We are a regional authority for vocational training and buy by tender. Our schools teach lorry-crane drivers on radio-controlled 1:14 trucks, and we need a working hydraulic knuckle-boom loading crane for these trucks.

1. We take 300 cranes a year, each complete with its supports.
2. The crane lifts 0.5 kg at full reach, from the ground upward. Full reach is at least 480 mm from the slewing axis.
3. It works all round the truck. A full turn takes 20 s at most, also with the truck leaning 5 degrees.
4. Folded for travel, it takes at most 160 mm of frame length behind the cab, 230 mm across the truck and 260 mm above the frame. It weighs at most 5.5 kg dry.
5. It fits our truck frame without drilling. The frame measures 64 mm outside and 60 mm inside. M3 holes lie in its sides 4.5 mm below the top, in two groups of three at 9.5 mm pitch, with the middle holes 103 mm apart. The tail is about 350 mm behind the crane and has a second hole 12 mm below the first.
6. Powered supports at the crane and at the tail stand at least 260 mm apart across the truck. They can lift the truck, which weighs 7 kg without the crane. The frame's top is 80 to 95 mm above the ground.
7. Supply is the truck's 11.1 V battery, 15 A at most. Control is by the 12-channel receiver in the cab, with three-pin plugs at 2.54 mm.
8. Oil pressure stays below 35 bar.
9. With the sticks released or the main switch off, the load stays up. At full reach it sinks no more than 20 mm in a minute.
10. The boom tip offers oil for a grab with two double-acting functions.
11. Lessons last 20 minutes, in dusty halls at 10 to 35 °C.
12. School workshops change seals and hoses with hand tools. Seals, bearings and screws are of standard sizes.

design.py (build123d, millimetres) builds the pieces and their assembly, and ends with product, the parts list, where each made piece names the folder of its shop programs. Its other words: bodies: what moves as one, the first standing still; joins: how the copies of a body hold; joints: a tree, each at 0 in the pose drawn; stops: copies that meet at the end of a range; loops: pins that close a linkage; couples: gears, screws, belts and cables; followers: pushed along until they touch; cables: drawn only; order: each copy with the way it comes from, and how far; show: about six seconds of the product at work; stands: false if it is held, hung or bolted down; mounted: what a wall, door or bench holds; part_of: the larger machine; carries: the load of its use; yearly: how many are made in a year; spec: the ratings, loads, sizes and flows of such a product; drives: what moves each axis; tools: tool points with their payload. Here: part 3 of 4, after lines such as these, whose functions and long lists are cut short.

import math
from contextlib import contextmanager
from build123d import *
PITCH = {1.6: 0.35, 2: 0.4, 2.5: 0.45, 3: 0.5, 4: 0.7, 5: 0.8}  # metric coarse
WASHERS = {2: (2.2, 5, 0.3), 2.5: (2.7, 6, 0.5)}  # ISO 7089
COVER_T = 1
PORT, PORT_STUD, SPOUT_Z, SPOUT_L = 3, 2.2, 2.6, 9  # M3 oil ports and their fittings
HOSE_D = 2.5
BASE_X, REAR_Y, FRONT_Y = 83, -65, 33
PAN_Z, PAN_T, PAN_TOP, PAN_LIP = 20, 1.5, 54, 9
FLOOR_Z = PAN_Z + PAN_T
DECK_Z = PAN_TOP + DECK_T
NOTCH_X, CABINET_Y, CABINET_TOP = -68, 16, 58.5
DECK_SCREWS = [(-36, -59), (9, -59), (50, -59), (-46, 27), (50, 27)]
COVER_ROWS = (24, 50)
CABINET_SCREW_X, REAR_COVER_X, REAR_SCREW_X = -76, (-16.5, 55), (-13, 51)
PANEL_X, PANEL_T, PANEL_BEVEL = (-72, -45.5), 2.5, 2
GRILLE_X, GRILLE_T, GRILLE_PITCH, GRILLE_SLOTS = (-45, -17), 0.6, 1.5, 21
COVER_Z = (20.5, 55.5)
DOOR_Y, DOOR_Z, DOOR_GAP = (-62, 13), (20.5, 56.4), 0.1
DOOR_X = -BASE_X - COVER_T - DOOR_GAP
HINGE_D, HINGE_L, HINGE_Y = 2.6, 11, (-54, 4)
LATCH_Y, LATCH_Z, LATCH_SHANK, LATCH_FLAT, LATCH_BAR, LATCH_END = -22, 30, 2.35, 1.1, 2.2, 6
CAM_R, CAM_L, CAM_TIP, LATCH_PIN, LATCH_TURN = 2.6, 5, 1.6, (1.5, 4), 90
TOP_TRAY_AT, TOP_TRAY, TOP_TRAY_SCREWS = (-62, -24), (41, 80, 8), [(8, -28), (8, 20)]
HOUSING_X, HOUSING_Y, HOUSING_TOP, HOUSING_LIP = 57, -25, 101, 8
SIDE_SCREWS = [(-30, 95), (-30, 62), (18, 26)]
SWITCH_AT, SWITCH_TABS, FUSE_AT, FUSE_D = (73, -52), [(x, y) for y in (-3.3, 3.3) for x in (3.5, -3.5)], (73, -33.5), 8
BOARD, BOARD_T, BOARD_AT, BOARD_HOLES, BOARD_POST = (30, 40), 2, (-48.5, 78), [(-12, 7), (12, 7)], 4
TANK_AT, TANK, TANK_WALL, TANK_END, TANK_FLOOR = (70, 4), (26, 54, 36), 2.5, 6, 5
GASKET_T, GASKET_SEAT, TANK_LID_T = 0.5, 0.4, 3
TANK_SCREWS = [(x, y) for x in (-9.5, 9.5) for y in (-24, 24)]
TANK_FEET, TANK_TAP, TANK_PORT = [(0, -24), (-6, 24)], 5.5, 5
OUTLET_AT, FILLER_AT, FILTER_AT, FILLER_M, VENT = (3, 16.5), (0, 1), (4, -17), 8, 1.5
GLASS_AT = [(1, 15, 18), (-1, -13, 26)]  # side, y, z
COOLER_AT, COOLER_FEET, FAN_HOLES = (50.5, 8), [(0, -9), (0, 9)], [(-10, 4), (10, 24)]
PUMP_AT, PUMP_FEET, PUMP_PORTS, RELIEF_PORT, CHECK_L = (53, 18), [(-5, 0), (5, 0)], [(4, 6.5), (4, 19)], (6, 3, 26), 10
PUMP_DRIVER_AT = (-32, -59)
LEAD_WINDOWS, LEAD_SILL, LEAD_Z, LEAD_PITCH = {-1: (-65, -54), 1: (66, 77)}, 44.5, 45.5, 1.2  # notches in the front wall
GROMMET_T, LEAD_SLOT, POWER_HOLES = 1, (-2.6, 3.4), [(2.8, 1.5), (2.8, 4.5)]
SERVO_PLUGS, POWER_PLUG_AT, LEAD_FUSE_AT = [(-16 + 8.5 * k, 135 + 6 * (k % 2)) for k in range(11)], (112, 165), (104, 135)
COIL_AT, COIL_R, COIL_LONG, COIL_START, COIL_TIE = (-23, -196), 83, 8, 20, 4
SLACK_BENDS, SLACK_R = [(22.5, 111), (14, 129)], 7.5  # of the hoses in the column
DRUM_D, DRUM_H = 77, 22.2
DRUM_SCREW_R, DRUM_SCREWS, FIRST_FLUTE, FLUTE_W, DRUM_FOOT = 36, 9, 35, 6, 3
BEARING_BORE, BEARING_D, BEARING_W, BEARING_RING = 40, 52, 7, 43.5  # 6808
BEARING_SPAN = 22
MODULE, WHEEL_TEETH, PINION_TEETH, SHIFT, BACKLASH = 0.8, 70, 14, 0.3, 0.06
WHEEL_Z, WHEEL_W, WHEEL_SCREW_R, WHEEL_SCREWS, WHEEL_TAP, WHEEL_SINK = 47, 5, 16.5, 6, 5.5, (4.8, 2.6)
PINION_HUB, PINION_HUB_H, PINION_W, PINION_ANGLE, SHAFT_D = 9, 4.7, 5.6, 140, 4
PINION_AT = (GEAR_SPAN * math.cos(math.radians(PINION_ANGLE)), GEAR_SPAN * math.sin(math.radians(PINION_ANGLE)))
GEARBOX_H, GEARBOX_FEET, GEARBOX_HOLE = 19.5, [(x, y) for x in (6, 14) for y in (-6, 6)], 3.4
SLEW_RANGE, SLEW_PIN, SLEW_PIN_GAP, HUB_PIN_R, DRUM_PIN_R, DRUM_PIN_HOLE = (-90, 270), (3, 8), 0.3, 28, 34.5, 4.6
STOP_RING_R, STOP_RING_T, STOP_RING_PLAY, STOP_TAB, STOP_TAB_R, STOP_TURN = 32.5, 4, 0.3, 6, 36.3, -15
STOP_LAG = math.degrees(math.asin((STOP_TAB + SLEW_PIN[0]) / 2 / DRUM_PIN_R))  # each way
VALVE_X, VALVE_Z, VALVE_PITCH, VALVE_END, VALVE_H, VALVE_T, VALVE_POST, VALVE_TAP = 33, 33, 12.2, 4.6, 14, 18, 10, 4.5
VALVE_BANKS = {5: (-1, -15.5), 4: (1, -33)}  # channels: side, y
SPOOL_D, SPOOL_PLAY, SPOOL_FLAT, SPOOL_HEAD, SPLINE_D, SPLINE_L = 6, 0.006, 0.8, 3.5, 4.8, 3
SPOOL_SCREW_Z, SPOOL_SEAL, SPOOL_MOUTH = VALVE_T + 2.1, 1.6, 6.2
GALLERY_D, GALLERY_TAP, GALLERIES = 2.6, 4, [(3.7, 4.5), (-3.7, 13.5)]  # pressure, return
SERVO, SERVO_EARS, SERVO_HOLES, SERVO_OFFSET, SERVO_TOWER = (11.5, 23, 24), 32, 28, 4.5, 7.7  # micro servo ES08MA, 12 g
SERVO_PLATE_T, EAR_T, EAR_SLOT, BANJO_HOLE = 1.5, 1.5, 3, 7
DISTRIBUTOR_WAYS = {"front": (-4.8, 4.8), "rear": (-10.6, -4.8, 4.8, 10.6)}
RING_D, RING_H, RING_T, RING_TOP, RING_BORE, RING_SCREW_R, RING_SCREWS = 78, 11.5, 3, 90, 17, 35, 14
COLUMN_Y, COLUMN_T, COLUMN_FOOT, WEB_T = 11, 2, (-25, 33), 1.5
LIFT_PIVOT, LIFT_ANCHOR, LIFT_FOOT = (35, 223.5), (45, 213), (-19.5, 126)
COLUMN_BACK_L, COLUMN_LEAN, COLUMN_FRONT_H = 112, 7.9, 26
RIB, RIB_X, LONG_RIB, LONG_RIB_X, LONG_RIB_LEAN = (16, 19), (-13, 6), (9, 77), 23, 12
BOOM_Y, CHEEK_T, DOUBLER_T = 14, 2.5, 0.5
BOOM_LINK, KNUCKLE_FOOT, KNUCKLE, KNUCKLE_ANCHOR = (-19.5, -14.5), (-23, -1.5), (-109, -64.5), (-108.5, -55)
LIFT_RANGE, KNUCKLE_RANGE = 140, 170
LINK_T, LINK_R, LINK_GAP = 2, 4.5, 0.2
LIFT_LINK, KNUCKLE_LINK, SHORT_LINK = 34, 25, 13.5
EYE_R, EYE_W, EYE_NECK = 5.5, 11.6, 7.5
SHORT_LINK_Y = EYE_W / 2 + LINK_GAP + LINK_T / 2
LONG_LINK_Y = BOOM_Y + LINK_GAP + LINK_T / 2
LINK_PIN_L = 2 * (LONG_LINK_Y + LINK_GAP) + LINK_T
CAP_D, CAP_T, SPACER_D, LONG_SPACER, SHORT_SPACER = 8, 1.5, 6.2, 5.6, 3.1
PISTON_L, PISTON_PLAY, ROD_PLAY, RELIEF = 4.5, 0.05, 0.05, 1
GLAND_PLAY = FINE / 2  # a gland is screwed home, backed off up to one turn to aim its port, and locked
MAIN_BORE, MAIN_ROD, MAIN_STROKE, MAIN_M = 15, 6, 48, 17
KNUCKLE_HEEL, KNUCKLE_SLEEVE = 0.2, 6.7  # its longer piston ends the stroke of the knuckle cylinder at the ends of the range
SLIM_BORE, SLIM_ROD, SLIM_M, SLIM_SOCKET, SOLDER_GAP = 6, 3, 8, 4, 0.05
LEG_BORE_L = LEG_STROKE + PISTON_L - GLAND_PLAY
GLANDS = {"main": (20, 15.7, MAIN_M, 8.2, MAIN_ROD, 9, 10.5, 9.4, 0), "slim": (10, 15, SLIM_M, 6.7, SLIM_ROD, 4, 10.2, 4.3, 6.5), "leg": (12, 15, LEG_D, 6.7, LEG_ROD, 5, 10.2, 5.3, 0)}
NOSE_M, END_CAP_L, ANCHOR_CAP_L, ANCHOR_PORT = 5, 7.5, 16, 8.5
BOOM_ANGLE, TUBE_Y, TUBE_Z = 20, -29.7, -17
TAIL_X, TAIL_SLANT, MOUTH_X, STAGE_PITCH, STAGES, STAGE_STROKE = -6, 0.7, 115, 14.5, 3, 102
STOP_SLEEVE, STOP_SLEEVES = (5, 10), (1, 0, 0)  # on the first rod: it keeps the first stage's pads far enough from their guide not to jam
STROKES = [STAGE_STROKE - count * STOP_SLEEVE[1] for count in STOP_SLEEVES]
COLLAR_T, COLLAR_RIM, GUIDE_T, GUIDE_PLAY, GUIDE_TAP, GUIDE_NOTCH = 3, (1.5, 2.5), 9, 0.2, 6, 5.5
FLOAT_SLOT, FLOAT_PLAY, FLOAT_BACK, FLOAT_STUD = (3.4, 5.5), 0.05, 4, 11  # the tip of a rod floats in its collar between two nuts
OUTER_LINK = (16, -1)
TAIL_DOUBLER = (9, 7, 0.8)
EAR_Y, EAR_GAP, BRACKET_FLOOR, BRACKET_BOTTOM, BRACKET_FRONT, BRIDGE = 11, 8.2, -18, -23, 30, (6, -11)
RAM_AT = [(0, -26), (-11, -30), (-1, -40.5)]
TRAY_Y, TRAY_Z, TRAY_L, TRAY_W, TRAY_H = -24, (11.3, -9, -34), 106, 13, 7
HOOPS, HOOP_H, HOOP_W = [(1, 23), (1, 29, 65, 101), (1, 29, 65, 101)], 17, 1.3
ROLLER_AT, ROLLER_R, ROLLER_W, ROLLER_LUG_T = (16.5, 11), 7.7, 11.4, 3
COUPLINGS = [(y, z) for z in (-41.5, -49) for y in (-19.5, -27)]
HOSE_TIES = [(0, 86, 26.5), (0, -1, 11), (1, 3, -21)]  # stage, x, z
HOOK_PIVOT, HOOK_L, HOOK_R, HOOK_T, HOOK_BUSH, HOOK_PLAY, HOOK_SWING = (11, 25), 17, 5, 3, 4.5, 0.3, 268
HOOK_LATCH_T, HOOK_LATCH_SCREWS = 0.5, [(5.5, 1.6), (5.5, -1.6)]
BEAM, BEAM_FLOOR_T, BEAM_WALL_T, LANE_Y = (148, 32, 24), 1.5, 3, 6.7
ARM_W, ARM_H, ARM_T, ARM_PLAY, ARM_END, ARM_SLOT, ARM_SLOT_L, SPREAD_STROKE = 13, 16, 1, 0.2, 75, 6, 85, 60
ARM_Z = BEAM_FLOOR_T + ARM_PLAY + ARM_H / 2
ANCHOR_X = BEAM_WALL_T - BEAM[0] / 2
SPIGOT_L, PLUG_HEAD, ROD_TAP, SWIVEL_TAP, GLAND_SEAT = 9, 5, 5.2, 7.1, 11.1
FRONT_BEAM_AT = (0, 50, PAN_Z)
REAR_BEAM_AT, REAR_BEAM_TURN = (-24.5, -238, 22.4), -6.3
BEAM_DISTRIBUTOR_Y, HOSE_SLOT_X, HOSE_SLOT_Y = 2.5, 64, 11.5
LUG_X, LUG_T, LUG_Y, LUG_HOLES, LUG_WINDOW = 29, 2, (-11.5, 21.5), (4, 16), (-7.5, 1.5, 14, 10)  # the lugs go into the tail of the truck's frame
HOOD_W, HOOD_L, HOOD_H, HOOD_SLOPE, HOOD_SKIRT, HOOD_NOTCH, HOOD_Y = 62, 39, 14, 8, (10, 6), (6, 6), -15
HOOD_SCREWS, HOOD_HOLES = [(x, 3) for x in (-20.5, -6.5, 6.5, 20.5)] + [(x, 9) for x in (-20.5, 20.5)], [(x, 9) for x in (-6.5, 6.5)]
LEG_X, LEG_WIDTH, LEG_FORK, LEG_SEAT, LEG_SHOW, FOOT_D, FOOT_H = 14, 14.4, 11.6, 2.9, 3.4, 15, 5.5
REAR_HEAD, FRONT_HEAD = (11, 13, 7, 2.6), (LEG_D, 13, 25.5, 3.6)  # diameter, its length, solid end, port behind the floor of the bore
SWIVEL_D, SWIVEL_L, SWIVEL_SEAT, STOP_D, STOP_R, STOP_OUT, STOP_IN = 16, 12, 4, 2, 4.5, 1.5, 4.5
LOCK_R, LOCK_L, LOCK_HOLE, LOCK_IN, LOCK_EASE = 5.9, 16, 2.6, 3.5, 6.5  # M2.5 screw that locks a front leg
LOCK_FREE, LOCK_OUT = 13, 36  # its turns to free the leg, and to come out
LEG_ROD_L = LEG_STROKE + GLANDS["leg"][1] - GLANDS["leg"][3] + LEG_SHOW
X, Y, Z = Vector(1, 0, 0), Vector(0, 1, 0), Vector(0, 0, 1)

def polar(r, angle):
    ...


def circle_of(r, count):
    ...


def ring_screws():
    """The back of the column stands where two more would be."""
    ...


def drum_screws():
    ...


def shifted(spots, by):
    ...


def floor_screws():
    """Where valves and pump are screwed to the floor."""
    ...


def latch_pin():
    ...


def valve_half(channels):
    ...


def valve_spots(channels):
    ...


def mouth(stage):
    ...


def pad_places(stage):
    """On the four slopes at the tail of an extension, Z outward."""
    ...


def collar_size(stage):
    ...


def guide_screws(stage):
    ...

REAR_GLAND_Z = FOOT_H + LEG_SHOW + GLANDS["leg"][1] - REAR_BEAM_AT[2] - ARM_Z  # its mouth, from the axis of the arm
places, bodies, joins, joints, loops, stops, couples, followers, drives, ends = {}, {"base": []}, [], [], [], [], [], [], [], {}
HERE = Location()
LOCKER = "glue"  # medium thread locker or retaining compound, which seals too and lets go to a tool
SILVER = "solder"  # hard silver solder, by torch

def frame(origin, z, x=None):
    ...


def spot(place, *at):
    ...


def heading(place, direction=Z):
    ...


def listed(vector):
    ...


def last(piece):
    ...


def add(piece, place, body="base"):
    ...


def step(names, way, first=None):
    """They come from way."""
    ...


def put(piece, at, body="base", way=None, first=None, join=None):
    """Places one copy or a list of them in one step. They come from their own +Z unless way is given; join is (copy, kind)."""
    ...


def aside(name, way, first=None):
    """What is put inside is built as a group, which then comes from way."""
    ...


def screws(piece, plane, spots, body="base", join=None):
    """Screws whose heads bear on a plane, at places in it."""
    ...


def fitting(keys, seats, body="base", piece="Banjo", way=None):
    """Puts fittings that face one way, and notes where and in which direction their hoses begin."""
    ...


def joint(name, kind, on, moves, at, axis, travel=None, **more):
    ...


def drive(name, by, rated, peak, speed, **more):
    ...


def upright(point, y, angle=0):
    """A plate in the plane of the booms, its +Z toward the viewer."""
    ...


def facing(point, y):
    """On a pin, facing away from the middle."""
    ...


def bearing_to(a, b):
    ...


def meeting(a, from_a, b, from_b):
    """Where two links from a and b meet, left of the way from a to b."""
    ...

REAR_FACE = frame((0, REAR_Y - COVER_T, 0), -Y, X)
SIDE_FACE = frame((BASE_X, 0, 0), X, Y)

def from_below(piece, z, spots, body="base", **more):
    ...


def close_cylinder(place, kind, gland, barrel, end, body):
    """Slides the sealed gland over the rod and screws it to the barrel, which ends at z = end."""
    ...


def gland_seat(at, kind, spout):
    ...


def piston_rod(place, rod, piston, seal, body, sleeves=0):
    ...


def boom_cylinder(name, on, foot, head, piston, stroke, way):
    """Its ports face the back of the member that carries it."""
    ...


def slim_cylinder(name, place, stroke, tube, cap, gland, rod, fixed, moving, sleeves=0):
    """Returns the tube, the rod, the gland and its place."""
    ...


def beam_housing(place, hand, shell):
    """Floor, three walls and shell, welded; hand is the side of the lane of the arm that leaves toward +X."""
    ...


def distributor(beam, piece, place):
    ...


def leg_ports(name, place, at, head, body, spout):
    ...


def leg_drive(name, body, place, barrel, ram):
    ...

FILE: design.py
def rear_leg(name, end, arm):
    place, up = end * frame((LEG_X, 0, REAR_GLAND_Z + LEG_BORE_L + GLAND_PLAY - GLANDS["leg"][3]), -Z, -X), heading(end)
    with aside(f"{name} cylinder", -up):
        barrel = put("Rear leg barrel", place, arm)
        ram = piston_rod(place, "Leg rod", "Leg piston", "O-ring 6.2x1", name)
        gland, at = close_cylinder(place, "leg", "Rear leg gland", barrel, LEG_BORE_L, arm)
        put("Foot", place * Pos(0, 0, PISTON_L + LEG_ROD_L), name, join=(ram, LOCKER))
    leg_ports(name, place, at, REAR_HEAD, arm, Y * round(heading(place, Y).Y))
    leg_drive(name, arm, place, barrel, ram)
    return gland


def front_leg(name, end, arm, plug):
    swivel, out, middle = f"{name} swivel", heading(end, X), PLUG_HEAD + SWIVEL_L / 2
    place = end * frame((middle, 0, SWIVEL_SEAT + FRONT_HEAD[2]), Z, -X)
    pin = put("Stop pin", end * frame((PLUG_HEAD - STOP_IN, -STOP_R * out.X, 0), X), arm, join=(plug, LOCKER))
    with aside(f"{name} cylinder", out):
        with aside(f"{name} barrel", Z):
            hub = put("Swivel hub", end * frame((middle, 0, 0), X, Z), swivel)
            barrel = put("Front leg barrel", place, swivel, join=(hub, SILVER))
        ram = piston_rod(place, "Leg rod", "Leg piston", "O-ring 6.2x1", name)
        _, at = close_cylinder(place, "leg", "Front leg gland", barrel, LEG_BORE_L, swivel)
        put("Foot", place * Pos(0, 0, PISTON_L + LEG_ROD_L), name, join=(ram, LOCKER))
        leg_ports(name, place, at, FRONT_HEAD, swivel, -Z)
    put("Screw M4x16", end * frame((PLUG_HEAD + SWIVEL_L + 0.05, 0, 0), X), arm, join=(plug, LOCKER))  # set so that the hub just turns
    lock = put("Black screw M2.5x16", seat := end * frame((PLUG_HEAD - LOCK_IN + LOCK_L, 0, -LOCK_R), X), f"{name} lock")  # its tip bears in a hole, and takes up the play
    joint(swivel, "hinge", arm, swivel, spot(end, middle, 0, 0), -X, (0, 180), holds_by=[lock, plug], lifted=True, after={f"{name} lock": 360 * LOCK_FREE})  # on the truck it swings clear of the ground
    joint(f"{name} lock", "screw", swivel, f"{name} lock", seat.position, out, (0, 360 * LOCK_OUT), pitch=PITCH[2.5], comes_out=True)
    stops.extend({"joint": swivel, "at": angle, "between": [hub, pin]} for angle in (0, 180))
    leg_drive(name, swivel, place, barrel, ram)


def stabilizer(beam, side, place, hand):
    """One arm with its cylinder and leg; place has X the way it leaves."""
    arm, leg, out = f"{beam} {side} arm", f"{beam} {side} leg", heading(place, X)
    end, ram_at = place * Pos(ARM_END, hand * LANE_Y, ARM_Z), place * frame((ANCHOR_X + ANCHOR_CAP_L - SLIM_SOCKET, hand * LANE_Y, ARM_Z), X, Z)
    with aside(arm, out):
        with aside(f"{arm} weldment", out):
            tube = put("Arm", end, arm)
            if beam == "rear":
                put("Arm flange", end * frame((0, 0, 0), X, Y), arm, join=(tube, SILVER))
            plug = put("Leg bracket" if beam == "rear" else "Arm plug", end, arm, out, join=(tube, SILVER))
        with aside(f"{arm} cylinder", -out):
            barrel, ram, _, at = slim_cylinder(arm, ram_at, SPREAD_STROKE, "Spread tube", "Anchor cap", "Spread gland", "Spread rod", "base", arm)
            fitting([f"{arm} in"], [gland_seat(at, "slim", -Z)])
    fitting([f"{arm} out"], [ram_at * frame((GLANDS["slim"][7], 0, SLIM_SOCKET - ANCHOR_CAP_L + ANCHOR_PORT), X, Z)], piece="Nipple")
    put("Black screw M2.5x6", place * frame((-BEAM[0] / 2, hand * LANE_Y, ARM_Z), -X), join=(last("Anchor cap"), LOCKER))
    joins.append([ram, plug, LOCKER])  # the rod is turned by its slot, through the plug
    joint(arm, "slide", "base", arm, end.position, out, (0, SPREAD_STROKE))
    drive(arm, (barrel, ram), 64, 85, 15)  # 6 mm bore, 3 mm rod: in and out at 3 MPa
    if beam == "rear":
        joins.append([rear_leg(leg, end, arm), plug, LOCKER])
    else:
        front_leg(leg, end, arm, plug)


FRONT_BEAM = Pos(*FRONT_BEAM_AT)
REAR_BEAM = Pos(*REAR_BEAM_AT) * Rot(0, 0, REAR_BEAM_TURN)
SIDES = {"left": Rot(0, 0, 180), "right": HERE}


# ---- Base

VALVE_NAMES = {5: ["spare 1", "spare 2", "telescope", "knuckle", "lift"], 4: ["rear legs", "spread", "right leg", "left leg"]}  # the truck stands on three points: each front leg, and the rear pair


def valve_bank(channels, block_piece, plate_piece):
    side, y = VALVE_BANKS[channels]
    place, half = frame((side * VALVE_X, y, VALVE_Z), X * side, Y * side), valve_half(channels)
    top, case = VALVE_T + VALVE_POST + SERVO_PLATE_T, VALVE_T + SPOOL_HEAD + 0.3
    row, spools = list(zip(VALVE_NAMES[channels], [x * side for x in valve_spots(channels)])), {}
    with aside(f"valve bank {channels}", X * side, Z):
        valve = put(block_piece, place)
        for name, x in row:
            put("O-ring 6x1", place * Pos(x, 0, SPOOL_SEAL), way=X * -side)
            with aside(f"{name} spool", X * side):
                spools[name] = put("Spool", place * Pos(x, 0, 0), f"{name} valve")
                put("O-ring 4.2x1", place * Pos(x, 0, VALVE_T - SPOOL_SEAL), f"{name} valve", X * -side)
        put(plate_piece, place * Pos(0, 0, VALVE_T + VALVE_POST))
        screws("Screw M2x5", place * Pos(0, 0, top), [(end * (half - VALVE_END / 2), 0) for end in (-1, 1)])
        for name, x in row:
            servo = add("Servo", place * Pos(x, 0, case)), add("Servo output", place * Pos(x, 0, case), f"{name} valve")
            step(list(servo), X * side)
            put("Set screw M2x3", place * frame((x, SPLINE_D / 2 + 2.98, SPOOL_SCREW_Z), Y), f"{name} valve", join=(spools[name], LOCKER))
            joint(f"{name} valve", "hinge", "base", f"{name} valve", spot(place, x, 0, 0), X * side, (-45, 45))
            drive(f"{name} valve", servo, 0.07, 0.2, 400)
        screws("Screw M1.6x3", place * Pos(0, 0, top + EAR_T), [(x, SERVO_OFFSET + end * SERVO_HOLES / 2) for _, x in row for end in (-1, 1)])
        for port_name, up in (("A", 1), ("B", -1)):
            ports = {f"{name} {port_name}": place * frame((x, up * VALVE_H / 2, VALVE_T / 2), Y * up, -Z) for name, x in row}
            for key in [key for key in ports if key.startswith("spread")]:  # one hose to each beam
                fitting([key], [ports.pop(key)], piece="Twin banjo")
            fitting(ports, list(ports.values()))
        put("Plug M3", [place * frame((-side * half, *gallery), X * -side) for gallery in GALLERIES], join=(valve, LOCKER))
        seats = [place * frame((side * half, *gallery), X * side, Z + Y * (1 if side < 0 else lean)) for gallery, lean in zip(GALLERIES, (0, 0.5))]
        fitting([f"pressure {channels}", f"return {channels}"], seats, piece="Banjo" if side < 0 else "Tee banjo")

def build_base():
    with aside("base frame", Z):
        pan = put("Base pan", HERE)
        for x, y in DECK_SCREWS:
            from_below("Nut M2", PAN_TOP - PAN_T, [(x, y)], way=Z, first=Y * math.copysign(8, -y), join=(pan, SILVER))
        rails = put("Chassis rail", list(SIDES.values()), way=-Z, join=(pan, "weld"))
        put("Grille", frame((sum(GRILLE_X) / 2, REAR_Y, sum(COVER_Z) / 2), -Y, X), join=(pan, "weld"))
        put("Step panel", frame((sum(PANEL_X) / 2, REAR_Y, sum(COVER_Z) / 2), -Y, X), join=(pan, "weld"))
        with aside("front beam", Z):
            floor, _ = beam_housing(FRONT_BEAM, 1, "Front beam shell")
        joins.extend([floor, rail, "weld"] for rail in rails)
    put("Grommet", [frame((sum(span) / 2, FRONT_Y + GROMMET_T, LEAD_Z), -Y, X) for span in LEAD_WINDOWS.values()], way=Z, join=(pan, "glue"))
    distributor("front", "Short distributor", FRONT_BEAM * Pos(0, BEAM_DISTRIBUTOR_Y, BEAM[2]))
    motor = Pos(*PINION_AT, FLOOR_Z)
    turn = Pos(0, 0, GEARBOX_H) * Rot(0, 0, PINION_TURN)
    with aside("slew motor", Z):
        case, shaft = add("Gearmotor", motor), add("Gearmotor shaft", motor * turn, "pinion")
        step([case, shaft], Z)
        teeth = Pos(*PINION_AT, WHEEL_Z + (WHEEL_W - PINION_W) / 2) * Rot(0, 0, PINION_TURN)
        pinion = put("Slew pinion", teeth, "pinion")
        put("Set screw M2.5x3", teeth * frame((PINION_HUB / 2, 0, -PINION_HUB_H / 2), X), "pinion", join=(pinion, LOCKER))
    with aside("pump", Z, -Y * 7):
        pump = Pos(*PUMP_AT, FLOOR_Z)
        put("Pump", pump)
        inlet, outlet = (pump * frame((9, y, z), X, -Y) for y, z in PUMP_PORTS)
        fitting(["suction"], [inlet], piece="Large banjo")
        put("Check valve", outlet)
        fitting(["pressure"], [outlet * Pos(0, 0, CHECK_L)])
        fitting(["relief"], [pump * frame(RELIEF_PORT, Z, -Y)])
    put("Pump driver", Pos(*PUMP_DRIVER_AT, FLOOR_Z), way=Z, first=Y * 7, join=(pan, "glue"))  # foam tape
    valve_bank(5, "Valve block", "Servo plate")
    valve_bank(4, "Short valve block", "Short servo plate")
    from_below("Screw M2x5", PAN_Z, floor_screws())
    wheel = build_deck()
    screws("Screw M2x6", Pos(0, 0, DECK_Z), DECK_SCREWS)
    for piece, z in (("Washer M2", PAN_Z), ("Screw M2x6", PAN_Z - WASHERS[2][2])):  # last, when the pinion has found its bush
        from_below(piece, z, shifted(GEARBOX_FEET, PINION_AT))
    build_cabinet()
    put("Rear cover", frame((0, REAR_Y, 0), -Y, X))
    screws("Bolt M1.6x3", REAR_FACE, [(x, z) for x in REAR_SCREW_X for z in COVER_ROWS])
    with aside("side cover", X):
        cover = put("Side cover", SIDE_FACE)
        put("Side panel", SIDE_FACE * Pos(0, 0, COVER_T), join=(cover, "weld"))
        put("Corner strip", HERE, way=X, join=(cover, "weld"))
    screws("Bolt M1.6x4", SIDE_FACE * Pos(0, 0, COVER_T), SIDE_SCREWS[:2])
    screws("Bolt M1.6x3", SIDE_FACE * Pos(0, 0, COVER_T), SIDE_SCREWS[2:])
    for side, turned_round in SIDES.items():
        stabilizer("front", side, FRONT_BEAM * turned_round, 1)
    joint("slew", "hinge", "base", "column", (0, 0, RING_TOP), Z, SLEW_RANGE, after={"lift": 100})
    joint("stop ring", "hinge", "column", "stop ring", (0, 0, DECK_Z + DRUM_H), Z, (-STOP_LAG, STOP_LAG))
    joint("pinion", "hinge", "base", "pinion", motor.position, Z)
    couples.append({"follows": "pinion", "drive": "slew", "ratio": -WHEEL_TEETH / PINION_TEETH, "between": [pinion, wheel]})
    drive("slew", (case, shaft), 1.5, 3, 24)  # 0.33 N m at 20 rpm, through 5 : 1


PINION_TURN = PINION_ANGLE + 180 + 180 / PINION_TEETH + (PINION_ANGLE % (360 / WHEEL_TEETH)) * WHEEL_TEETH / PINION_TEETH


def build_deck():
    """The deck is fitted out aside and then lowered onto the pan."""
    on_deck = Pos(0, 0, DECK_Z)
    with aside("deck", Z):
        with aside("deck weldment", Z):
            deck = put("Deck", Pos(0, 0, PAN_TOP))
            housing = put("Housing", HERE, join=(deck, "weld"))
            put("Nut M1.6", [frame((BASE_X - COVER_T, y, z), -X, Z) for y, z in SIDE_SCREWS[:2]], way=Z, first=-X * 2, join=(housing, SILVER))
            lid = put("Housing lid", Pos(0, 0, HOUSING_TOP), join=(housing, "weld"))
        put("Edge guard", on_deck, way=X, first=-Y * 4.8, join=(deck, "glue"))
        board = frame((HOUSING_X + COVER_T + BOARD_POST, *BOARD_AT), X, Y)
        with aside("board", X):
            put("Control board", board)
            put("Board post", [board * Pos(x, y, -BOARD_POST) for x, y in BOARD_HOLES], way=-X)
        screws("Screw M2x10", frame((HOUSING_X, 0, 0), -X, -Y), [(-y, z) for y, z in shifted(BOARD_HOLES, BOARD_AT)])
        screws("Nut M2", board * Pos(0, 0, BOARD_T), BOARD_HOLES)
        put("Main switch", Pos(*SWITCH_AT, HOUSING_TOP + COVER_T) * Rot(0, 0, 90), join=(lid, "snap"))
        put("Fuse holder", Pos(*FUSE_AT, HOUSING_TOP + COVER_T), join=(lid, "snap"))
        with aside("cooler", Z):
            cooler = Pos(*COOLER_AT, DECK_Z)
            put("Cooler", cooler)
            fan = cooler * frame((-3.5, 0, 14.5), -X, Y)
            put("Fan", fan)
            put("Screw M2x8", [cooler * frame((-9.5, y, z + 0.5), -X) for y, z in FAN_HOLES])
            fitting(["cooler in"], [cooler * frame((0, -13.5, 7), -Y, -Z)], piece="Twin banjo")
            fitting(["cooler out"], [cooler * frame((0, -13.5, 21), -Y, Z)])
        from_below("Screw M2x5", PAN_TOP, shifted(COOLER_FEET, COOLER_AT))
        build_tank()
        with aside("slew bearing", Z):
            drum = put("Slew drum", on_deck)
            put("Bush", frame((*PINION_AT, DECK_Z), -Z), join=(drum, "press"))
            for z, way in ((0, -Z), (BEARING_SPAN - BEARING_W, Z)):
                if z:
                    put("Bearing spacer", on_deck * Pos(0, 0, BEARING_SPAN / 2), "column")
                step([add("Bearing outer ring", on_deck * Pos(0, 0, z)), add("Bearing inner ring", on_deck * Pos(0, 0, z), "column")], way)
            pin = put("Dowel 3x8", on_deck * Pos(*polar(DRUM_PIN_R, SLEW_RANGE[0] + STOP_TURN), DRUM_H + STOP_RING_T - SLEW_PIN[1]), join=(drum, LOCKER))
        screws("Screw M2.5x5", on_deck * Pos(0, 0, DRUM_FOOT), drum_screws(), join=(deck, LOCKER))
        ring = put("Stop ring", on_deck * Pos(0, 0, DRUM_H) * Rot(0, 0, STOP_TURN), "stop ring")
        hub = put("Slew hub", on_deck, "column")
        put("Dowel 3x8", on_deck * Pos(*polar(HUB_PIN_R, STOP_TURN), DRUM_H + SLEW_PIN_GAP), "column", join=(hub, LOCKER))
        followers.append({"joint": "stop ring", "between": [ring, pin], "pushed": True})
        wheel = put("Slew wheel", Pos(0, 0, WHEEL_Z), "column", -Z)
        from_below("Screw M2.5x10", WHEEL_Z + WHEEL_SINK[1], circle_of(WHEEL_SCREW_R, WHEEL_SCREWS), "column", join=(hub, LOCKER))
        tray = Pos(*TOP_TRAY_AT, DECK_Z)
        with aside("top tray", Z):
            sheet = put("Top tray", tray)
            put("Guard rail", tray * frame((0, TOP_TRAY[1] / 2 - COVER_T - 0.75, 0), -Y, X), way=Z, join=(sheet, SILVER))
        screws("Screw M2x3", tray * Pos(0, 0, COVER_T), TOP_TRAY_SCREWS)
    return wheel


def build_tank():
    tank = Pos(*TANK_AT, DECK_Z)
    lid = tank * Pos(0, 0, TANK[2] + GASKET_SEAT + TANK_LID_T)
    with aside("tank", Z):
        put("Tank", tank)
        for side, y, z in GLASS_AT:
            put("Sight glass", tank * frame((side * TANK[0] / 2, y, z), X * side))
        put("Tank gasket", tank * Pos(0, 0, TANK[2]))
        put("Tank lid", lid * Pos(0, 0, -TANK_LID_T))
        screws("Screw M2x8", lid, TANK_SCREWS)
        put("Filler cap", lid * Pos(*FILLER_AT))
        put("Filter", lid * Pos(*FILTER_AT))
        fitting(["filter"], [lid * Pos(*FILTER_AT) * frame((-5.3, 0, 6.5), -X, Z)], piece="Nipple")
        fitting(["tank"], [tank * frame((*OUTLET_AT, 0), -Z, -Y)], piece="Large banjo")
    from_below("Screw M2x6", PAN_TOP, shifted(TANK_FEET, TANK_AT))


def build_cabinet():
    """The low cabinet's frame, with its door hinged at the top and a quarter-turn latch."""
    door, outside = frame((DOOR_X, 0, 0), X, Y), DOOR_X - COVER_T
    hinge = Vector(-BASE_X - COVER_T - HINGE_D / 2, 0, DOOR_Z[1] + HINGE_D / 2 - 0.02)
    latch = frame((outside, LATCH_Y, LATCH_Z), -X, -Y)
    with aside("cabinet", -X):
        with aside("cabinet weldment", -X):
            fixed = put("Cabinet frame", HERE)
            leaf = put("Cabinet door", door, "door", -X)
            stop = put("Dowel 1.5x4", latch * Pos(*latch_pin(), -LATCH_PIN[1]), "door", X, join=(leaf, SILVER))
            put("Latch plate", latch * Pos(0, 0, COVER_T / 2), "door", join=(leaf, SILVER))
            for y, way in zip(HINGE_Y, (Y, -Y)):
                at = frame(hinge + Y * y, way)
                pin, socket = add("Hinge pin", at), add("Hinge socket", at, "door")
                step([pin, socket], Z)
                joins.extend([[pin, fixed, "weld"], [socket, leaf, "weld"]])
        with aside("latch handle", -X):
            spindle = put("Latch spindle", latch, "latch")
            put("Dowel 2x10", latch * frame((-5, 0, LATCH_BAR), X), "latch", join=(spindle, LOCKER))
        ring = put("O-ring 3x1.8", latch * Pos(0, 0, -(COVER_T + LATCH_SHANK) / 2), "latch", X)
        cam = put("Latch cam", latch * Pos(0, 0, -LATCH_SHANK - COVER_T / 2), "latch", X)
        put("Nut M3", latch * frame((0, 0, -LATCH_SHANK - COVER_T), -Z), "latch", join=(spindle, LOCKER))
        put("Reflector", frame((1.5 - BASE_X, CABINET_Y + COVER_T + 2, 50), Y, -X), join=(fixed, "glue"))
    screws("Bolt M1.6x3", REAR_FACE, [(CABINET_SCREW_X, z) for z in COVER_ROWS])
    joint("door", "hinge", "base", "door", hinge, Y, (0, 100), holds_by="hand", after={"latch": LATCH_TURN})
    joint("latch", "hinge", "door", "latch", latch.position, -X, (0, LATCH_TURN), holds_by=[ring, leaf])
    stops.extend({"joint": "latch", "at": angle, "between": [cam, stop]} for angle in (0, LATCH_TURN))


def build_rear_beam():
    with aside("rear beam", Z):
        with aside("rear beam weldment", Z):
            _, shell = beam_housing(REAR_BEAM, -1, "Beam shell")
            lugs = put("Frame lug", [REAR_BEAM * frame((side * LUG_X, 0, BEAM[2]), X, Y) for side in (-1, 1)], way=Z, join=(shell, "weld"))
            hood = REAR_BEAM * Pos(0, HOOD_Y, BEAM[2])
            put("Hood bar", hood * frame((0, COVER_T + 1, 0), -Y, X), way=Z, join=(shell, "weld"))
        distributor("rear", "Distributor", REAR_BEAM * Pos(0, BEAM_DISTRIBUTOR_Y, BEAM[2]))
        for side, turned_round in SIDES.items():
            stabilizer("rear", side, REAR_BEAM * turned_round, -1)
        put("Hood", hood)
        screws("Bolt M1.6x3", hood * frame((0, 0, 0), -Y, X), HOOD_SCREWS)
    return lugs


# ---- Column and booms

BOOM_PIN, RAM_FOOT, KNUCKLE_PIN, KNUCKLE_LINK_PIN = shifted([BOOM_LINK, KNUCKLE_FOOT, KNUCKLE, KNUCKLE_ANCHOR], LIFT_PIVOT)
AT_KNUCKLE = Pos(KNUCKLE_PIN[0], 0, KNUCKLE_PIN[1]) * Rot(0, -BOOM_ANGLE, 0)
BOOM = AT_KNUCKLE * Pos(0, TUBE_Y, TUBE_Z)
ALONG, ABOVE = heading(BOOM, X), heading(BOOM, Z)
OUTER_PIN = tuple(spot(AT_KNUCKLE, OUTER_LINK[0], 0, OUTER_LINK[1]))[::2]
LIFT_HEAD = meeting(LIFT_ANCHOR, LIFT_LINK, BOOM_PIN, SHORT_LINK)
KNUCKLE_HEAD = meeting(KNUCKLE_LINK_PIN, KNUCKLE_LINK, OUTER_PIN, SHORT_LINK)
STAGE_BODIES = ["outer boom"] + [f"extension {k + 1}" for k in range(STAGES)]
link_pins = []


def spacers(piece, point, y, body, way=None):
    for side in (-1, 1):
        put(piece, facing(point, side * y), body, way)


def sunk_pin(piece, point, half, body):
    pin = put(piece, frame((point[0], 0, point[1]), Y, X), body)
    for side in (-1, 1):
        put("Countersunk screw M3x6", facing(point, side * half), body, join=(pin, LOCKER))


def short_links(name, on, pivot, head, way):
    """A pair of short links, with two spacers between them."""
    put("Short link", [upright(pivot, side * SHORT_LINK_Y, bearing_to(pivot, head)) for side in (-1, 1)], f"{name} short link", way)
    spacers("Long spacer", pivot, LONG_SPACER / 2 + 0.1, on, way)
    joint(f"{name} short link", "hinge", on, f"{name} short link", (pivot[0], 0, pivot[1]), Y)


def long_links(name, piece, on, anchor, head, cramped):
    """A pair of long links and their pins. The near ones are slipped in from above where the outer boom is in the way."""
    body, rod = f"{name} long link", f"{name} rod"
    link_pins.append((put("Link pin", frame((anchor[0], 0, anchor[1]), Y, X), on), anchor, on))
    if name == "lift":
        spacers("Short spacer", anchor, COLUMN_Y + 0.05 + SHORT_SPACER / 2, on)
    middle = SHORT_LINK_Y + LINK_T / 2 + LINK_GAP + LONG_SPACER / 2
    put("Long spacer", facing(head, -middle), rod, ABOVE if cramped else None, -Y * 7 if cramped else None)
    link_pins.append((put("Link pin", frame((head[0], 0, head[1]), Y, X), rod), head, rod))
    put("Long spacer", facing(head, middle), rod)
    put(piece, upright(anchor, LONG_LINK_Y, bearing_to(anchor, head)), body, Y)
    put(piece, upright(anchor, -LONG_LINK_Y, bearing_to(anchor, head)), body, ABOVE if cramped else -Y, -Y * 4.2 if cramped else None)
    joint(body, "hinge", on, body, (anchor[0], 0, anchor[1]), Y)
    loops.extend({"between": [rod, link], "at": [head[0], 0, head[1]], "axis": [0, 1, 0]} for link in (body, f"{name} short link"))


def pin_caps():
    for pin, point, body in link_pins:
        put("Pin cap", facing(point, LINK_PIN_L / 2), body, join=(pin, LOCKER))
        put("Pin cap", facing(point, -LINK_PIN_L / 2), body, ABOVE, -Y * 5, join=(pin, LOCKER))


def build_column():
    inside = COLUMN_Y - COLUMN_T / 2
    with aside("column", Z):
        with aside("column weldment", Z):
            flange = put("Column flange", Pos(0, 0, RING_TOP), "column")
            cheeks = put("Column cheek", [upright((0, RING_TOP), side * inside) for side in (-1, 1)], "column", Z, join=(flange, "weld"))
            webs = [put("Column back", Pos(COLUMN_FOOT[1], 0, RING_TOP) * Rot(0, COLUMN_LEAN - 90, 0), "column", X),
                    put("Column front", frame((COLUMN_FOOT[0] + WEB_T, 0, RING_TOP), -X, Z), "column"),
                    boss := put("Column boss", frame((LIFT_PIVOT[0], 0, LIFT_PIVOT[1]), Y), "column")]
            joins.extend([web, cheek, "weld"] for web in webs for cheek in cheeks)
            for side, cheek in zip((-1, 1), cheeks):
                put("Rib", [frame((x, side * COLUMN_Y, RING_TOP), X * side, Y * side) for x in RIB_X], "column", Y * side, join=(cheek, "weld"))
                put("Long rib", Pos(LONG_RIB_X, side * COLUMN_Y, RING_TOP + 0.16) * Rot(0, LONG_RIB_LEAN, 0) * frame((0, 0, 0), X * side, Y * side), "column", Y * side, join=(cheek, "weld"))
        for side in (-1, 1):
            put("Bush", facing(LIFT_PIVOT, side * COLUMN_Y), "column", join=(boss, "press"))
    screws("Screw M2x6", Pos(0, 0, RING_TOP), ring_screws(), "column")
    forward = Vector(-1, 0, 0.6).normalized()
    ram = boom_cylinder("lift", "column", LIFT_FOOT, LIFT_HEAD, "Lift piston", (0, MAIN_STROKE), forward)
    spacers("Short spacer", LIFT_FOOT, EYE_W / 2 + 0.05 + SHORT_SPACER / 2, "column", -X)
    pin = put("Foot pin", frame((LIFT_FOOT[0], 0, LIFT_FOOT[1]), Y, X), "column")
    for side in (-1, 1):
        put("Keeper", upright(LIFT_FOOT, side * (COLUMN_Y + COVER_T / 2), 28), "column", Y * side)
        put("Button screw M3x6", facing(LIFT_FOOT, side * (COLUMN_Y + COVER_T)), "column", join=(pin, LOCKER))
    joint("lift", "hinge", "column", "inner boom", (LIFT_PIVOT[0], 0, LIFT_PIVOT[1]), Y, (0, LIFT_RANGE))
    drive("lift", ram, 8.4, 10, 15)  # at 2.5 and 3 MPa; 530 N gives 10 N m and more from 25 to 100 degrees, 8.6 upright, 6.4 folded


def build_inner_boom():
    body, below, middle = "inner boom", Vector(0.4, 0, -1).normalized(), BOOM_Y - CHEEK_T / 2
    with aside(body, Z):
        with aside("inner boom weldment", Z):
            back = put("Boom back", upright(LIFT_PIVOT, 0), body)
            for side, piece in ((-1, "Boom cheek"), (1, "Far boom cheek")):
                cheek = put(piece, upright(LIFT_PIVOT, side * middle), body, Y * side, join=(back, "weld"))
                put("Doubler", upright(LIFT_PIVOT, side * (BOOM_Y + DOUBLER_T / 2)), body, Y * side, join=(cheek, SILVER))
        ram = boom_cylinder("knuckle", body, RAM_FOOT, KNUCKLE_HEAD, "Knuckle piston", (KNUCKLE_HEEL, MAIN_STROKE - KNUCKLE_SLEEVE), below)
        spacers("Long spacer", RAM_FOOT, EYE_W / 2 + 0.05 + LONG_SPACER / 2, body, X)
        sunk_pin("Boom pin", RAM_FOOT, BOOM_Y, body)
        short_links("lift", body, BOOM_PIN, LIFT_HEAD, X)
        spacers("Short spacer", BOOM_PIN, SHORT_LINK_Y + LINK_T / 2 + LINK_GAP + SHORT_SPACER / 2, body, X)
        sunk_pin("Boom pin", BOOM_PIN, BOOM_Y, body)
    sunk_pin("Boom pin", LIFT_PIVOT, BOOM_Y, body)
    long_links("lift", "Lift link", "column", LIFT_ANCHOR, LIFT_HEAD, False)
    joint("knuckle", "hinge", body, "outer boom", AT_KNUCKLE.position, Y, (0, KNUCKLE_RANGE), after={"lift": 100})
    drive("knuckle", ram, 4.5, 5.4, 20)  # stretched, at 2.5 and 3 MPa; 530 N gives 7 N m and more from 30 to 125 degrees, 3.4 folded


def across(x):
    """A plate across the outer boom, its +Z toward the tip."""
    return BOOM * frame((x, 0, 0), X, Y)


def build_stage(stage):
    """A tube with its collar, cylinder and tray, and all that slides in it."""
    body, end = STAGE_BODIES[stage], mouth(stage)
    with aside(f"{body} weldment", ALONG):
        tube = put(["Outer tube", "First tube", "Second tube", "Third tube"][stage], BOOM, body)
        collar = put(["Outer collar", "First collar", "Second collar", "Tip plate"][stage], across(end - COLLAR_T / 2), body, join=(tube, SILVER))
        if stage < STAGES:
            tray = BOOM * Pos(end, TRAY_Y, TRAY_Z[stage])
            sheet = put("Hose tray", tray, body, -Y, join=(collar, "weld"))
            lug = put("Roller lug", tray * frame((0, TRAY_W / 2 - COVER_T + ROLLER_LUG_T, 0), -Y, X), body, ALONG, join=(collar, "weld"))
            put("Hoop", [tray * frame((-x, 0, 0), X, Y) for x in HOOPS[stage]], body, -ALONG, join=(sheet, SILVER))
        else:
            put("Hook lug", BOOM * Pos(end, HOOK_T + HOOK_PLAY / 2, 0) * Rot(90, 0, 0), body, ALONG, join=(collar, "weld"))
        if not stage:
            bracket = put("Knuckle bracket", AT_KNUCKLE, body, Y, join=(tube, SILVER))
            for place in pad_places(0)[1::2]:
                put("Tail doubler", BOOM * place * Pos(TAIL_DOUBLER[0] / 2, 0), body, join=(tube, SILVER))
    if stage < STAGES:
        roller = tray * frame((ROLLER_AT[0], TRAY_W / 2 - COVER_T, ROLLER_AT[1]), -Y)
        put("Hose roller", roller, body)
        put("Black screw M3x16", roller * Pos(0, 0, ROLLER_W + 0.6), body, join=(lug, LOCKER))
        build_ram(stage)
    else:
        build_tip(body, end)
    if stage:
        put(["Outer guide", "First guide", "Second guide"][stage - 1], across(mouth(stage - 1) + GUIDE_T / 2), STAGE_BODIES[stage - 1], -ALONG)
        for place in pad_places(stage):
            put("Slide pad", BOOM * place, body, -ALONG, heading(BOOM * place) * 1.2, join=(tube, "press"))
        return
    for side in (-1, 1):
        put("Bush", facing(KNUCKLE_PIN, side * EAR_Y), body, join=(bracket, "press"))
    short_links("knuckle", body, OUTER_PIN, KNUCKLE_HEAD, ABOVE)
    put("Bracket pin", frame((OUTER_PIN[0], 0, OUTER_PIN[1]), -Y, X), body, Y, join=(bracket, LOCKER))


def build_ram(stage):
    """A nut clamps the gland in its collar with the port aimed. The tip of the rod floats in the next collar, so that it bears no side load."""
    body, name, gland = STAGE_BODIES[stage], STAGE_BODIES[stage + 1], GLANDS["slim"]
    floor = mouth(stage) - COLLAR_T - gland[1] + gland[3] - STAGE_STROKE - PISTON_L
    place, piece = BOOM * frame((floor, *RAM_AT[stage]), X, [Y, -Z, Y][stage]), "Twin banjo" if stage + 1 < STAGES else "Banjo"
    on_rod = lambda x, toward=X: BOOM * frame((x, *RAM_AT[stage]), toward, Y)
    back, front, washer = mouth(stage + 1) - COLLAR_T - FLOAT_PLAY, mouth(stage + 1), WASHERS[2.5][2]
    with aside(f"{name} cylinder", -ALONG):
        barrel, ram, nose, at = slim_cylinder(name, place, STAGE_STROKE, "Telescope tube", "End cap", "Telescope gland", "Telescope rod", body, name, STOP_SLEEVES[stage])
        fitting([f"{name} out"], [place * frame((0, 0, SLIM_SOCKET - END_CAP_L), -Z, [-X, -Y, -X - Y][stage])], body, piece)
        fitting([f"{name} in"], [gland_seat(at, "slim", -Z)], body, piece)
    put("Thin nut M5x0.5", on_rod(mouth(stage)), body, join=(nose, LOCKER))
    put("Nut M2.5", on_rod(back - washer, -X), name, ALONG, join=(ram, LOCKER))
    put("Washer M2.5", on_rod(back - washer), name)
    with aside(name, ALONG):
        build_stage(stage + 1)
    put("Black screw M2x8", [BOOM * frame((mouth(stage) - COLLAR_T, y, z), -X) for y, z in guide_screws(stage)], body)
    put("Washer M2.5", on_rod(front), name, Y, ALONG * 4.5)
    put("Nut M2.5", on_rod(front + washer), name, Y, ALONG * 4, join=(ram, LOCKER))
    joint(name, "slide", body, name, BOOM.position, ALONG, (0, STROKES[stage]), after={"lift": 60, "knuckle": 140})
    drive(name, (barrel, ram), 64, 85, 30)  # 6 mm bore, 3 mm rod: in and out at 3 MPa


HOOK_AT = BOOM * Pos(mouth(STAGES) + HOOK_PIVOT[0], 0, HOOK_PIVOT[1])
HOOK_ANGLE = 180 + math.degrees(math.asin((HOOK_PIVOT[1] - HOOK_R - collar_size(STAGES - 1)[1]) / HOOK_L))  # stowed, it lies on the last guide


def build_tip(body, end):
    half = (HOOK_T + HOOK_PLAY) / 2
    put("Coupling", [across(end) * Pos(y, z) for y, z in COUPLINGS], body)
    with aside("hook", -Y):
        place = HOOK_AT * Rot(90, 0, 0) * Rot(0, 0, HOOK_ANGLE)
        hook = put("Hook", place, "hook")
        put("Hook latch", place * Pos(0, 0, HOOK_T / 2), "hook")
        for at in HOOK_LATCH_SCREWS:  # one by one, as their heads nearly touch
            screws("Screw M1.6x3", place * Pos(0, 0, HOOK_T / 2 + HOOK_LATCH_T), [at], "hook", join=(hook, LOCKER))
        put("Hook bush", HOOK_AT * Rot(90, 0, 0), body)
    put("Button screw M3x12", HOOK_AT * frame((0, -half, 0), -Y), body)
    put("Lock nut M3", HOOK_AT * frame((0, half + HOOK_T, 0), Y), body)
    joint("hook", "hinge", body, "hook", HOOK_AT.position, Y, (0, HOOK_SWING), holds_by="load")


def boom_pose(lift, knuckle):
    """With the hook hanging plumb."""
    return {"lift": lift, "knuckle": knuckle, "hook": round(HOOK_ANGLE + BOOM_ANGLE + 90 - lift - knuckle)}


build_base()
build_column()
build_inner_boom()
with aside("outer boom", -X, -ABOVE * 10):
    build_stage(0)
sunk_pin("Boom pin", KNUCKLE_PIN, BOOM_Y, "inner boom")
long_links("knuckle", "Knuckle link", "inner boom", KNUCKLE_LINK_PIN, KNUCKLE_HEAD, True)
pin_caps()
frame_lugs = build_rear_beam()
put("Servo plug", [Pos(x, y, 0) for x, y in SERVO_PLUGS])
put("Power plug", Pos(*POWER_PLUG_AT, 0))
put("Lead fuse", Pos(*LEAD_FUSE_AT, 0))


# ---------------------------------------------------------------- Hoses and wiring

cables = []
HOSE_PITCH = HOSE_D + 0.1
TOOL_LINES = ["spare 1 A", "spare 1 B", "spare 2 A", "spare 2 B"]
RED_WIRE, BLACK_WIRE, ORANGE_WIRE = "#c81e1e plastic", "black plastic", "#e8701a plastic"


def on(body, place, *points):
    """Points of a way that a body carries, given in a frame."""
    return [(body, spot(place, *point)) for point in points]


def fixed(*points):
    return on("base", HERE, *points)


def run(start, way, end, d=HOSE_D, finish="black rubber"):
    """A hose or lead between two fittings or terminals, each (body, point, direction out of it) or its name."""
    (first, a, out), (final, b, back) = (ends[e] if isinstance(e, str) else e for e in (start, end))
    points = [a, *(point for _, point in way), b]
    bends = [((q - p).normalized() * (r - q).length + (r - q).normalized() * (q - p).length).normalized() for p, q, r in zip(points, points[1:], points[2:])]
    through = zip([first, *(body for body, _ in way), final], points, [out, *bends, -back])
    cables.append({"d": d, "finish": finish, "through": [[body, listed(point), listed(along)] for body, point, along in through]})


def lane(k, count):
    return (k - (count - 1) / 2) * HOSE_PITCH


def up_the_column(valve, k):
    """From a valve through the hollow hub; k is the hose's place in the bundle of ten."""
    _, port_at, _ = ends[valve]
    x, y = polar(5.4, 36 * k + 18)
    low = 24.5 if port_at.Z < VALVE_Z else 38
    return fixed((-23, port_at.Y + (y - port_at.Y) * 0.15, (port_at.Z + low) / 2), (x - 9, y + (port_at.Y - y) * 0.3, (low + 39) / 2), (x, y, 49)) + on("column", HERE, (x, y, 70), (x, y, 90))


def over_the_head(y, layer=0):
    """Through an S in the column, between the pivot and the link pin, and over the foot of the knuckle cylinder.

    The S holds 50 mm that pay out as the boom rises and slews."""
    wide = y + math.copysign(2, y)
    slack = shifted([polar(SLACK_R + 3 - layer, angle) for angle in (-90, -30, 30, 90)], SLACK_BENDS[0]) + shifted([polar(SLACK_R + layer, angle) for angle in (270, 210, 150, 100)], SLACK_BENDS[1])
    rising = [(10 - layer, 99.3 + layer), *slack, (27 - layer / 2, 141.5 + layer), (36.5 - layer, 156), (37 - layer, 182)]
    return on("column", HERE, *[(x, y, z) for x, z in rising]) + on("inner boom", HERE, (27 - layer, y, 212), (19 - layer / 2, wide, 229.3 - layer * 0.8), (5, wide, 233.5 - layer))


def round_the_knuckle(y):
    wide = y + math.copysign(2, y)
    return on("inner boom", HERE, (-12, wide, 227.2), (-45, wide, 204), (-66, y, 189.5), (-73.2, y, 180), (-77, y, 170), (-80, y, 160)) + on("outer boom", AT_KNUCKLE, (-5.5, y, -9.5), (4, y, -16), (16, y, -16.2))


def through_tray(stage, y):
    """Out under the hoops, round the roller and back inside the tray."""
    tray, (x, z), r = BOOM * Pos(mouth(stage), TRAY_Y + y, TRAY_Z[stage]), ROLLER_AT, ROLLER_R + HOSE_D / 2 + 0.1
    upper = [(-at, 0, HOOP_H - 4) for at in HOOPS[stage][::-1]]
    roller = [(x + u, 0, z + v) for u, v in (polar(r, angle) for angle in (90, 45, 0, -45, -90))]
    return on(STAGE_BODIES[stage], tray, *upper, (x - 7, 0, z + r - 0.6), *roller, (-4, 0, 2.5), (-50, 0, 2.5), (10 - TRAY_L, 0, 2.5), (-TRAY_L, 0, 2))


def tied(k, y):
    stage, x, z = HOSE_TIES[k]
    return on(STAGE_BODIES[stage], BOOM, (x, TRAY_Y + y, z))

def boom_hoses():
    for valve, k, end, way in (("lift A", 3, "lift out", [(-9, 2, 101), (-15, 1, 110)]), ("lift B", 6, "lift in", [(-2.5, -4.5, 106), (-0.5, -5.5, 126), (2.5, -4.5, 143), (9.5, -1, 157)])):
        run(valve, up_the_column(valve, k) + on("column", HERE, *way), end)
    run("knuckle A", up_the_column("knuckle A", 4) + over_the_head(1.3, 3)[:-2] + on("inner boom", HERE, (21, 0.5, 227), (13.5, 0, 233.6)), "knuckle out")
    run("knuckle B", up_the_column("knuckle B", 5) + over_the_head(-1.3, 3) + on("inner boom", HERE, (-10, -3.3, 224), (-27, -1, 207.5)), "knuckle in")
    for k, valve in enumerate(TOOL_LINES):
        y, spread = lane(k, 4), 3 - k
        way = up_the_column(valve, (8, 9, 0, 1)[k]) + over_the_head(y) + round_the_knuckle(y)
        way += on("outer boom", BOOM, (31 + spread, 26 + y, 1.5), (39 + spread, 16 + y / 2, 7), (32 + 2.4 * spread, 9.5, 21), (34 + 2.8 * spread, 5.5, 38 - spread), (52 + spread, -3 + y, 44.5 - spread), (74, -18 + y, 34)) + tied(0, y)
        way += through_tray(0, y) + tied(1, y) + on("outer boom", BOOM, (-6 + 1.5 * k, TRAY_Y + y, 2.5))
        way += on("extension 1", BOOM, (2 + k, TRAY_Y + y, -5.5 + k), (14, TRAY_Y + y, -4 + k)) + through_tray(1, y) + on("extension 1", BOOM, (10 + k, TRAY_Y + y, -9.5)) + tied(2, y)
        way += on("extension 2", BOOM, (10 + k, TRAY_Y + y - 2, -33 + k), (24, TRAY_Y + y, -29 + k)) + through_tray(2, y)[:-2] + on("extension 2", BOOM, (68, TRAY_Y + y, -33), (52, TRAY_Y + y, -39))
        (side, z), inner = COUPLINGS[(2, 0, 3, 1)[3 - k]], k % 2 * HOSE_PITCH
        way += on("extension 2", BOOM, (42 + inner, TRAY_Y + y, -53), (45 + inner, TRAY_Y + y, -70)) + on("extension 3", BOOM, (62, TRAY_Y + y, -81 + inner), (87, TRAY_Y + y, -76 + inner), (111 - inner, TRAY_Y + y, -56 + inner), (130, side, z - 1))
        run(valve, way, ("extension 3", spot(BOOM, mouth(STAGES) - COLLAR_T - SPOUT_L, side, z), -ALONG))
    feed = lambda valve, k, y: up_the_column(valve, k) + over_the_head(y) + round_the_knuckle(y)
    run("telescope A", feed("telescope A", 7, -6.5) + on("outer boom", BOOM, (35, 22.5, 0.8), (43, 16, -10), (33, 14, -24), (16, 6, -35), (2, -4, -43), (-6, -13, -43), (-8.3, -16, -35.5)), "extension 1 out")
    run("telescope B", feed("telescope B", 2, 6.5) + on("outer boom", BOOM, (35, 33, 0.5), (48, 17, -8), (72, 12.5, -17), (90, 8, -19.5)), "extension 1 in on")
    run("extension 1 out on", on("outer boom", BOOM, (-8.5, -14.5, -15), (-7, -14, -4), (5, -13, 2), (36, -13, -2), (66, -13, -5)) + on("extension 1", BOOM, (75, -13.5, -12), (64, -14, -17), (34, -17, -15), (20, -22, -13), (10.5, -26.5, -15.5), (6.7, -25.5, -22)), "extension 2 out on")
    run("extension 2 out", on("extension 1", BOOM, (9.5, -26, -37.5), (18, -27, -40), (32, -22, -40.5), (60, -15, -39), (80, -17, -39)) + on("extension 2", BOOM, (90, -12, -42), (80, -6, -47), (45, -10, -52), (28, -14, -54)), "extension 3 out")
    run("extension 1 in", on("outer boom", BOOM, (92, 8, -36), (46, 8, -37)) + on("extension 1", BOOM, (34, 3, -45), (47, -5, -53), (104, -7, -41)), "extension 2 in on")
    run("extension 2 in", on("extension 1", BOOM, (104, -17, -40), (60, -17, -46)) + on("extension 2", BOOM, (46, -6, -56), (60, 6, -48), (112, 6, -42)), "extension 3 in")


def coil(k):
    points = []
    for step_no in range(19):
        angle, turns = COIL_START - 30 * step_no, step_no / 12
        loose = max(0, math.cos(math.radians(angle - 150)))
        x, y = polar(COIL_R + COIL_LONG * math.cos(math.radians(angle - 55)) ** 2 - 5.6 * turns - k % 2 * HOSE_PITCH * (1 + loose) - k // 2 * 6 * loose, angle)
        points.append((COIL_AT[0] + x, COIL_AT[1] + y, HOSE_D / 2 + 0.1 + k // 2 * HOSE_PITCH + 2.5 * turns))
    return fixed(*points)


def bight_in_the_beam(s, y, off):
    """Down the slot, inward over the other arm, and out over its own: the bight rolls by half the spread."""
    n, top = math.copysign(1, y), BEAM[2]
    outer, entry = off * n > 0, -n * (HOSE_SLOT_Y - 1.4)
    r, down = 7.8 + HOSE_PITCH * outer, [(49, 13), (61, 14), (66.5, 7), (63.5, -0.2), (55, -2.6)] if off * n < 0 else [(51, 17), (64.5, 17.5), (70.5, 9), (66.5, -1.6), (57, -4.9)]
    turn = [(s * (26 + u), n * (v - 2.4), top - 2.4) for u, v in (polar(r, angle) for angle in (270, 225, 180, 135, 90))]
    return [(s * x, entry * min(1, x / 75 + 0.15), top + z) for x, z in down] + [(s * 42, -n * (r + 2.4), top - 2.4 - 0.8 * outer), *turn, (s * 50, y + off, 19.6), (s * 66, y + off, 19.4), (s * 72.5, y + off, 19.6)]


SLACK_IN_FRONT = [(6, 3), (8.5, 17), (19, 23), (41, 23), (49, 14.5), (41, 6.5), (24, 6), (16, -1.5), (24, -9.3), (55, -9.3)]  # an S that pays out for spread and swivel


def through_the_floor(valve, toward, x, z):
    """From the short valve bank down through the window in the floor, and along under it: no hose comes near the slew wheel."""
    _, start, out = ends[valve]
    y = start.Y + out.Y * 6
    down = [(x + 10, y, 40.5), (x + 2, y, 33), (x, y + toward, 22)] if start.Z > VALVE_Z else [(x + 7, y, 22.9), (x + 1.5, y + 3 * toward, 18.2)]
    return fixed(*down, (x, y + 12 * toward, z))


def stabilizer_hoses():
    for k, (valve, x) in enumerate((("rear legs B", 15.3), ("rear legs A", 9), ("spread B", 12.2), ("spread A on", 5))):
        y, wide = DISTRIBUTOR_WAYS["rear"][3 - k] + BEAM_DISTRIBUTOR_Y, 16.5 + 2.8 * k
        rise = fixed((-64 + 3 * k, -158 - 2 * k, 14), (-24, -160 - 3 * k, 28), (-5 + 3 * k, -188, 47)) + on("base", REAR_BEAM, (wide, 22, 34.6), (wide - 2.2 - k, y + 2.2 + k, 34.6))
        away = fixed((x + 2, -70, 10), (26 + x / 2, -95, 3 + k // 2 * HOSE_PITCH), (49 + x / 3, -135, 1.4 + k // 2 * HOSE_PITCH))
        run(valve, through_the_floor(valve, -1, x, 13 - k // 2) + away + coil(k) + rise, f"rear feed {3 - k}")
    for k, (valve, x, z) in enumerate((("spread A", 3.5, 9), ("spread B on", 8, 12))):  # as at the rear beam, A spreads the arms and B draws them in
        y, inner = DISTRIBUTOR_WAYS["front"][k] + BEAM_DISTRIBUTOR_Y, k * 2.8
        up = [(1.4 - inner, -12, z - PAN_Z), (1.4 - inner, 14, -7.5), (1.4 - inner, 25, 4), (6 - inner, 26, 23), (16 - inner, 22, 33.5), (19.5 - inner, y + 8, 34.8)]
        run(valve, through_the_floor(valve, 1, x, z) + on("base", FRONT_BEAM, *up), f"front feed {k}")
    for beam, place, hand in (("front", FRONT_BEAM, 1), ("rear", REAR_BEAM, -1)):
        for side, s in (("left", -1), ("right", 1)):
            arm, leg, y, top = f"{beam} {side} arm", f"{beam} {side} leg", s * hand * LANE_Y, BEAM[2]
            ways = [min(max(way + BEAM_DISTRIBUTOR_Y, LUG_WINDOW[0] + 2), LUG_WINDOW[2] - 2) for way in DISTRIBUTOR_WAYS[beam]]
            arch = lambda end, k, y, high: on("base", place, (end * 26, ways[k], top + 3), (end * 33, ways[k], top + 4.2), (end * 48, (ways[k] + y) / 2, top + 3 + high * 0.8), (end * (62 + high / 4), y, top + high))
            high = 17 if beam == "rear" else 10
            run(f"{beam} {-s} 0", arch(-s, 0, y, high)[:3] + on("base", place, (-s * 58, y, top + high * 0.75)), f"{arm} out")
            run(f"{beam} {-s} 1", arch(-s, 1, y - hand * s * 3, high) + on("base", place, (-s * 66, y - hand * s * 4, top + 3), (-s * 56, y - hand * s * 1.5, 20.5), (-s * 30, y, 19)), f"{arm} in")
            if beam == "rear":
                for k, port_name, off in ((2, "down", -1.3), (3, "up", 1.3)):
                    way = on("base", place, (s * 26, ways[k], top + 4), (s * 33, ways[k], top + 6.5), *bight_in_the_beam(s, y, off))
                    way += on(arm, place, *([(s * 79.5, y + off, 22.5)] if k == 2 else [(s * 77, y + 3, 20.8), (s * 79, y + 11, 19.5), (s * 80, y + 19, 9), (s * 81, y + 17, -5)]))
                    run(f"{beam} {s} {k}", way, f"{leg} {port_name}")
            else:
                for k, port_name, off in ((2, "down", 0), (3, "up", HOSE_PITCH)):
                    valve = f"{side} leg {'AB'[k - 2]}"
                    way = through_the_floor(valve, 1, 8 + 2 * s + 2 * off, 14.5 - 1.5 * s) + on("base", place, (s * (6 + off), -12, -5), (s * (6 + off), 11, -5))
                    way += on("base", place, *[(s * x, 19.5 + off, z) for x, z in SLACK_IN_FRONT]) + on(arm, place, (s * 77, y + 13 + off, -3))
                    way += on(f"{leg} swivel", place, (s * 89, y + 10 + off, 8), *([(s * 83, y + 7, 21)] if k == 2 else [(s * 86, y + 6.5, 27.5), (s * 82, y + 6, 38), (s * 79, y + 1.5, 49), (s * 78.2, y + 0.5, 66)]))
                    run(valve, way, f"{leg} {port_name}")


def power_unit():
    """Tank, pump, check valve, both valve banks, cooler and filter, in a ring; what the relief valve spills goes through the cooler too."""
    run("tank", fixed((71.5, -2, 48), (68.5, -4.5, 37)), "suction", 4)
    run("pressure", fixed((71.5, 4, 39.5), (62, 1.5, 37.5), (54, 0.6, 37)), "pressure 4")
    run("relief", fixed((55.5, 3.5, 48.5), (47, 2.5, 45), (41.2, -1.5, 44.5), (41.8, -6.3, 47.5)), "cooler in")
    run("pressure 4 on", fixed((14, 5, 36), (-10, 8.5, 31), (-25, 4, 34.5), (-35, 2.7, 46), (-44, 5, 49.8), (-50, 12.5, 50), (-49, 20, 48)), "pressure 5")
    run("return 5", fixed((-57.3, 20.5, 42), (-57, 12.5, 47), (-52, -3, 47.5), (-42, -17, 47.8), (-31, -21.5, 42), (-21, -19, 30), (-7, -7, 23.5), (15, -1, 23.2), (31, -1.2, 23.1)), "return 4 on")
    run("return 4", fixed((58.7, -2, 39), (58.2, -6, 46.5)), "cooler in on")
    run("cooler out", fixed((50.5, -9, 94), (53.5, -12, 100.5)), "filter", finish="copper")


def terminal(x, y, z, out):
    return "base", Vector(x, y, z), Vector(out)
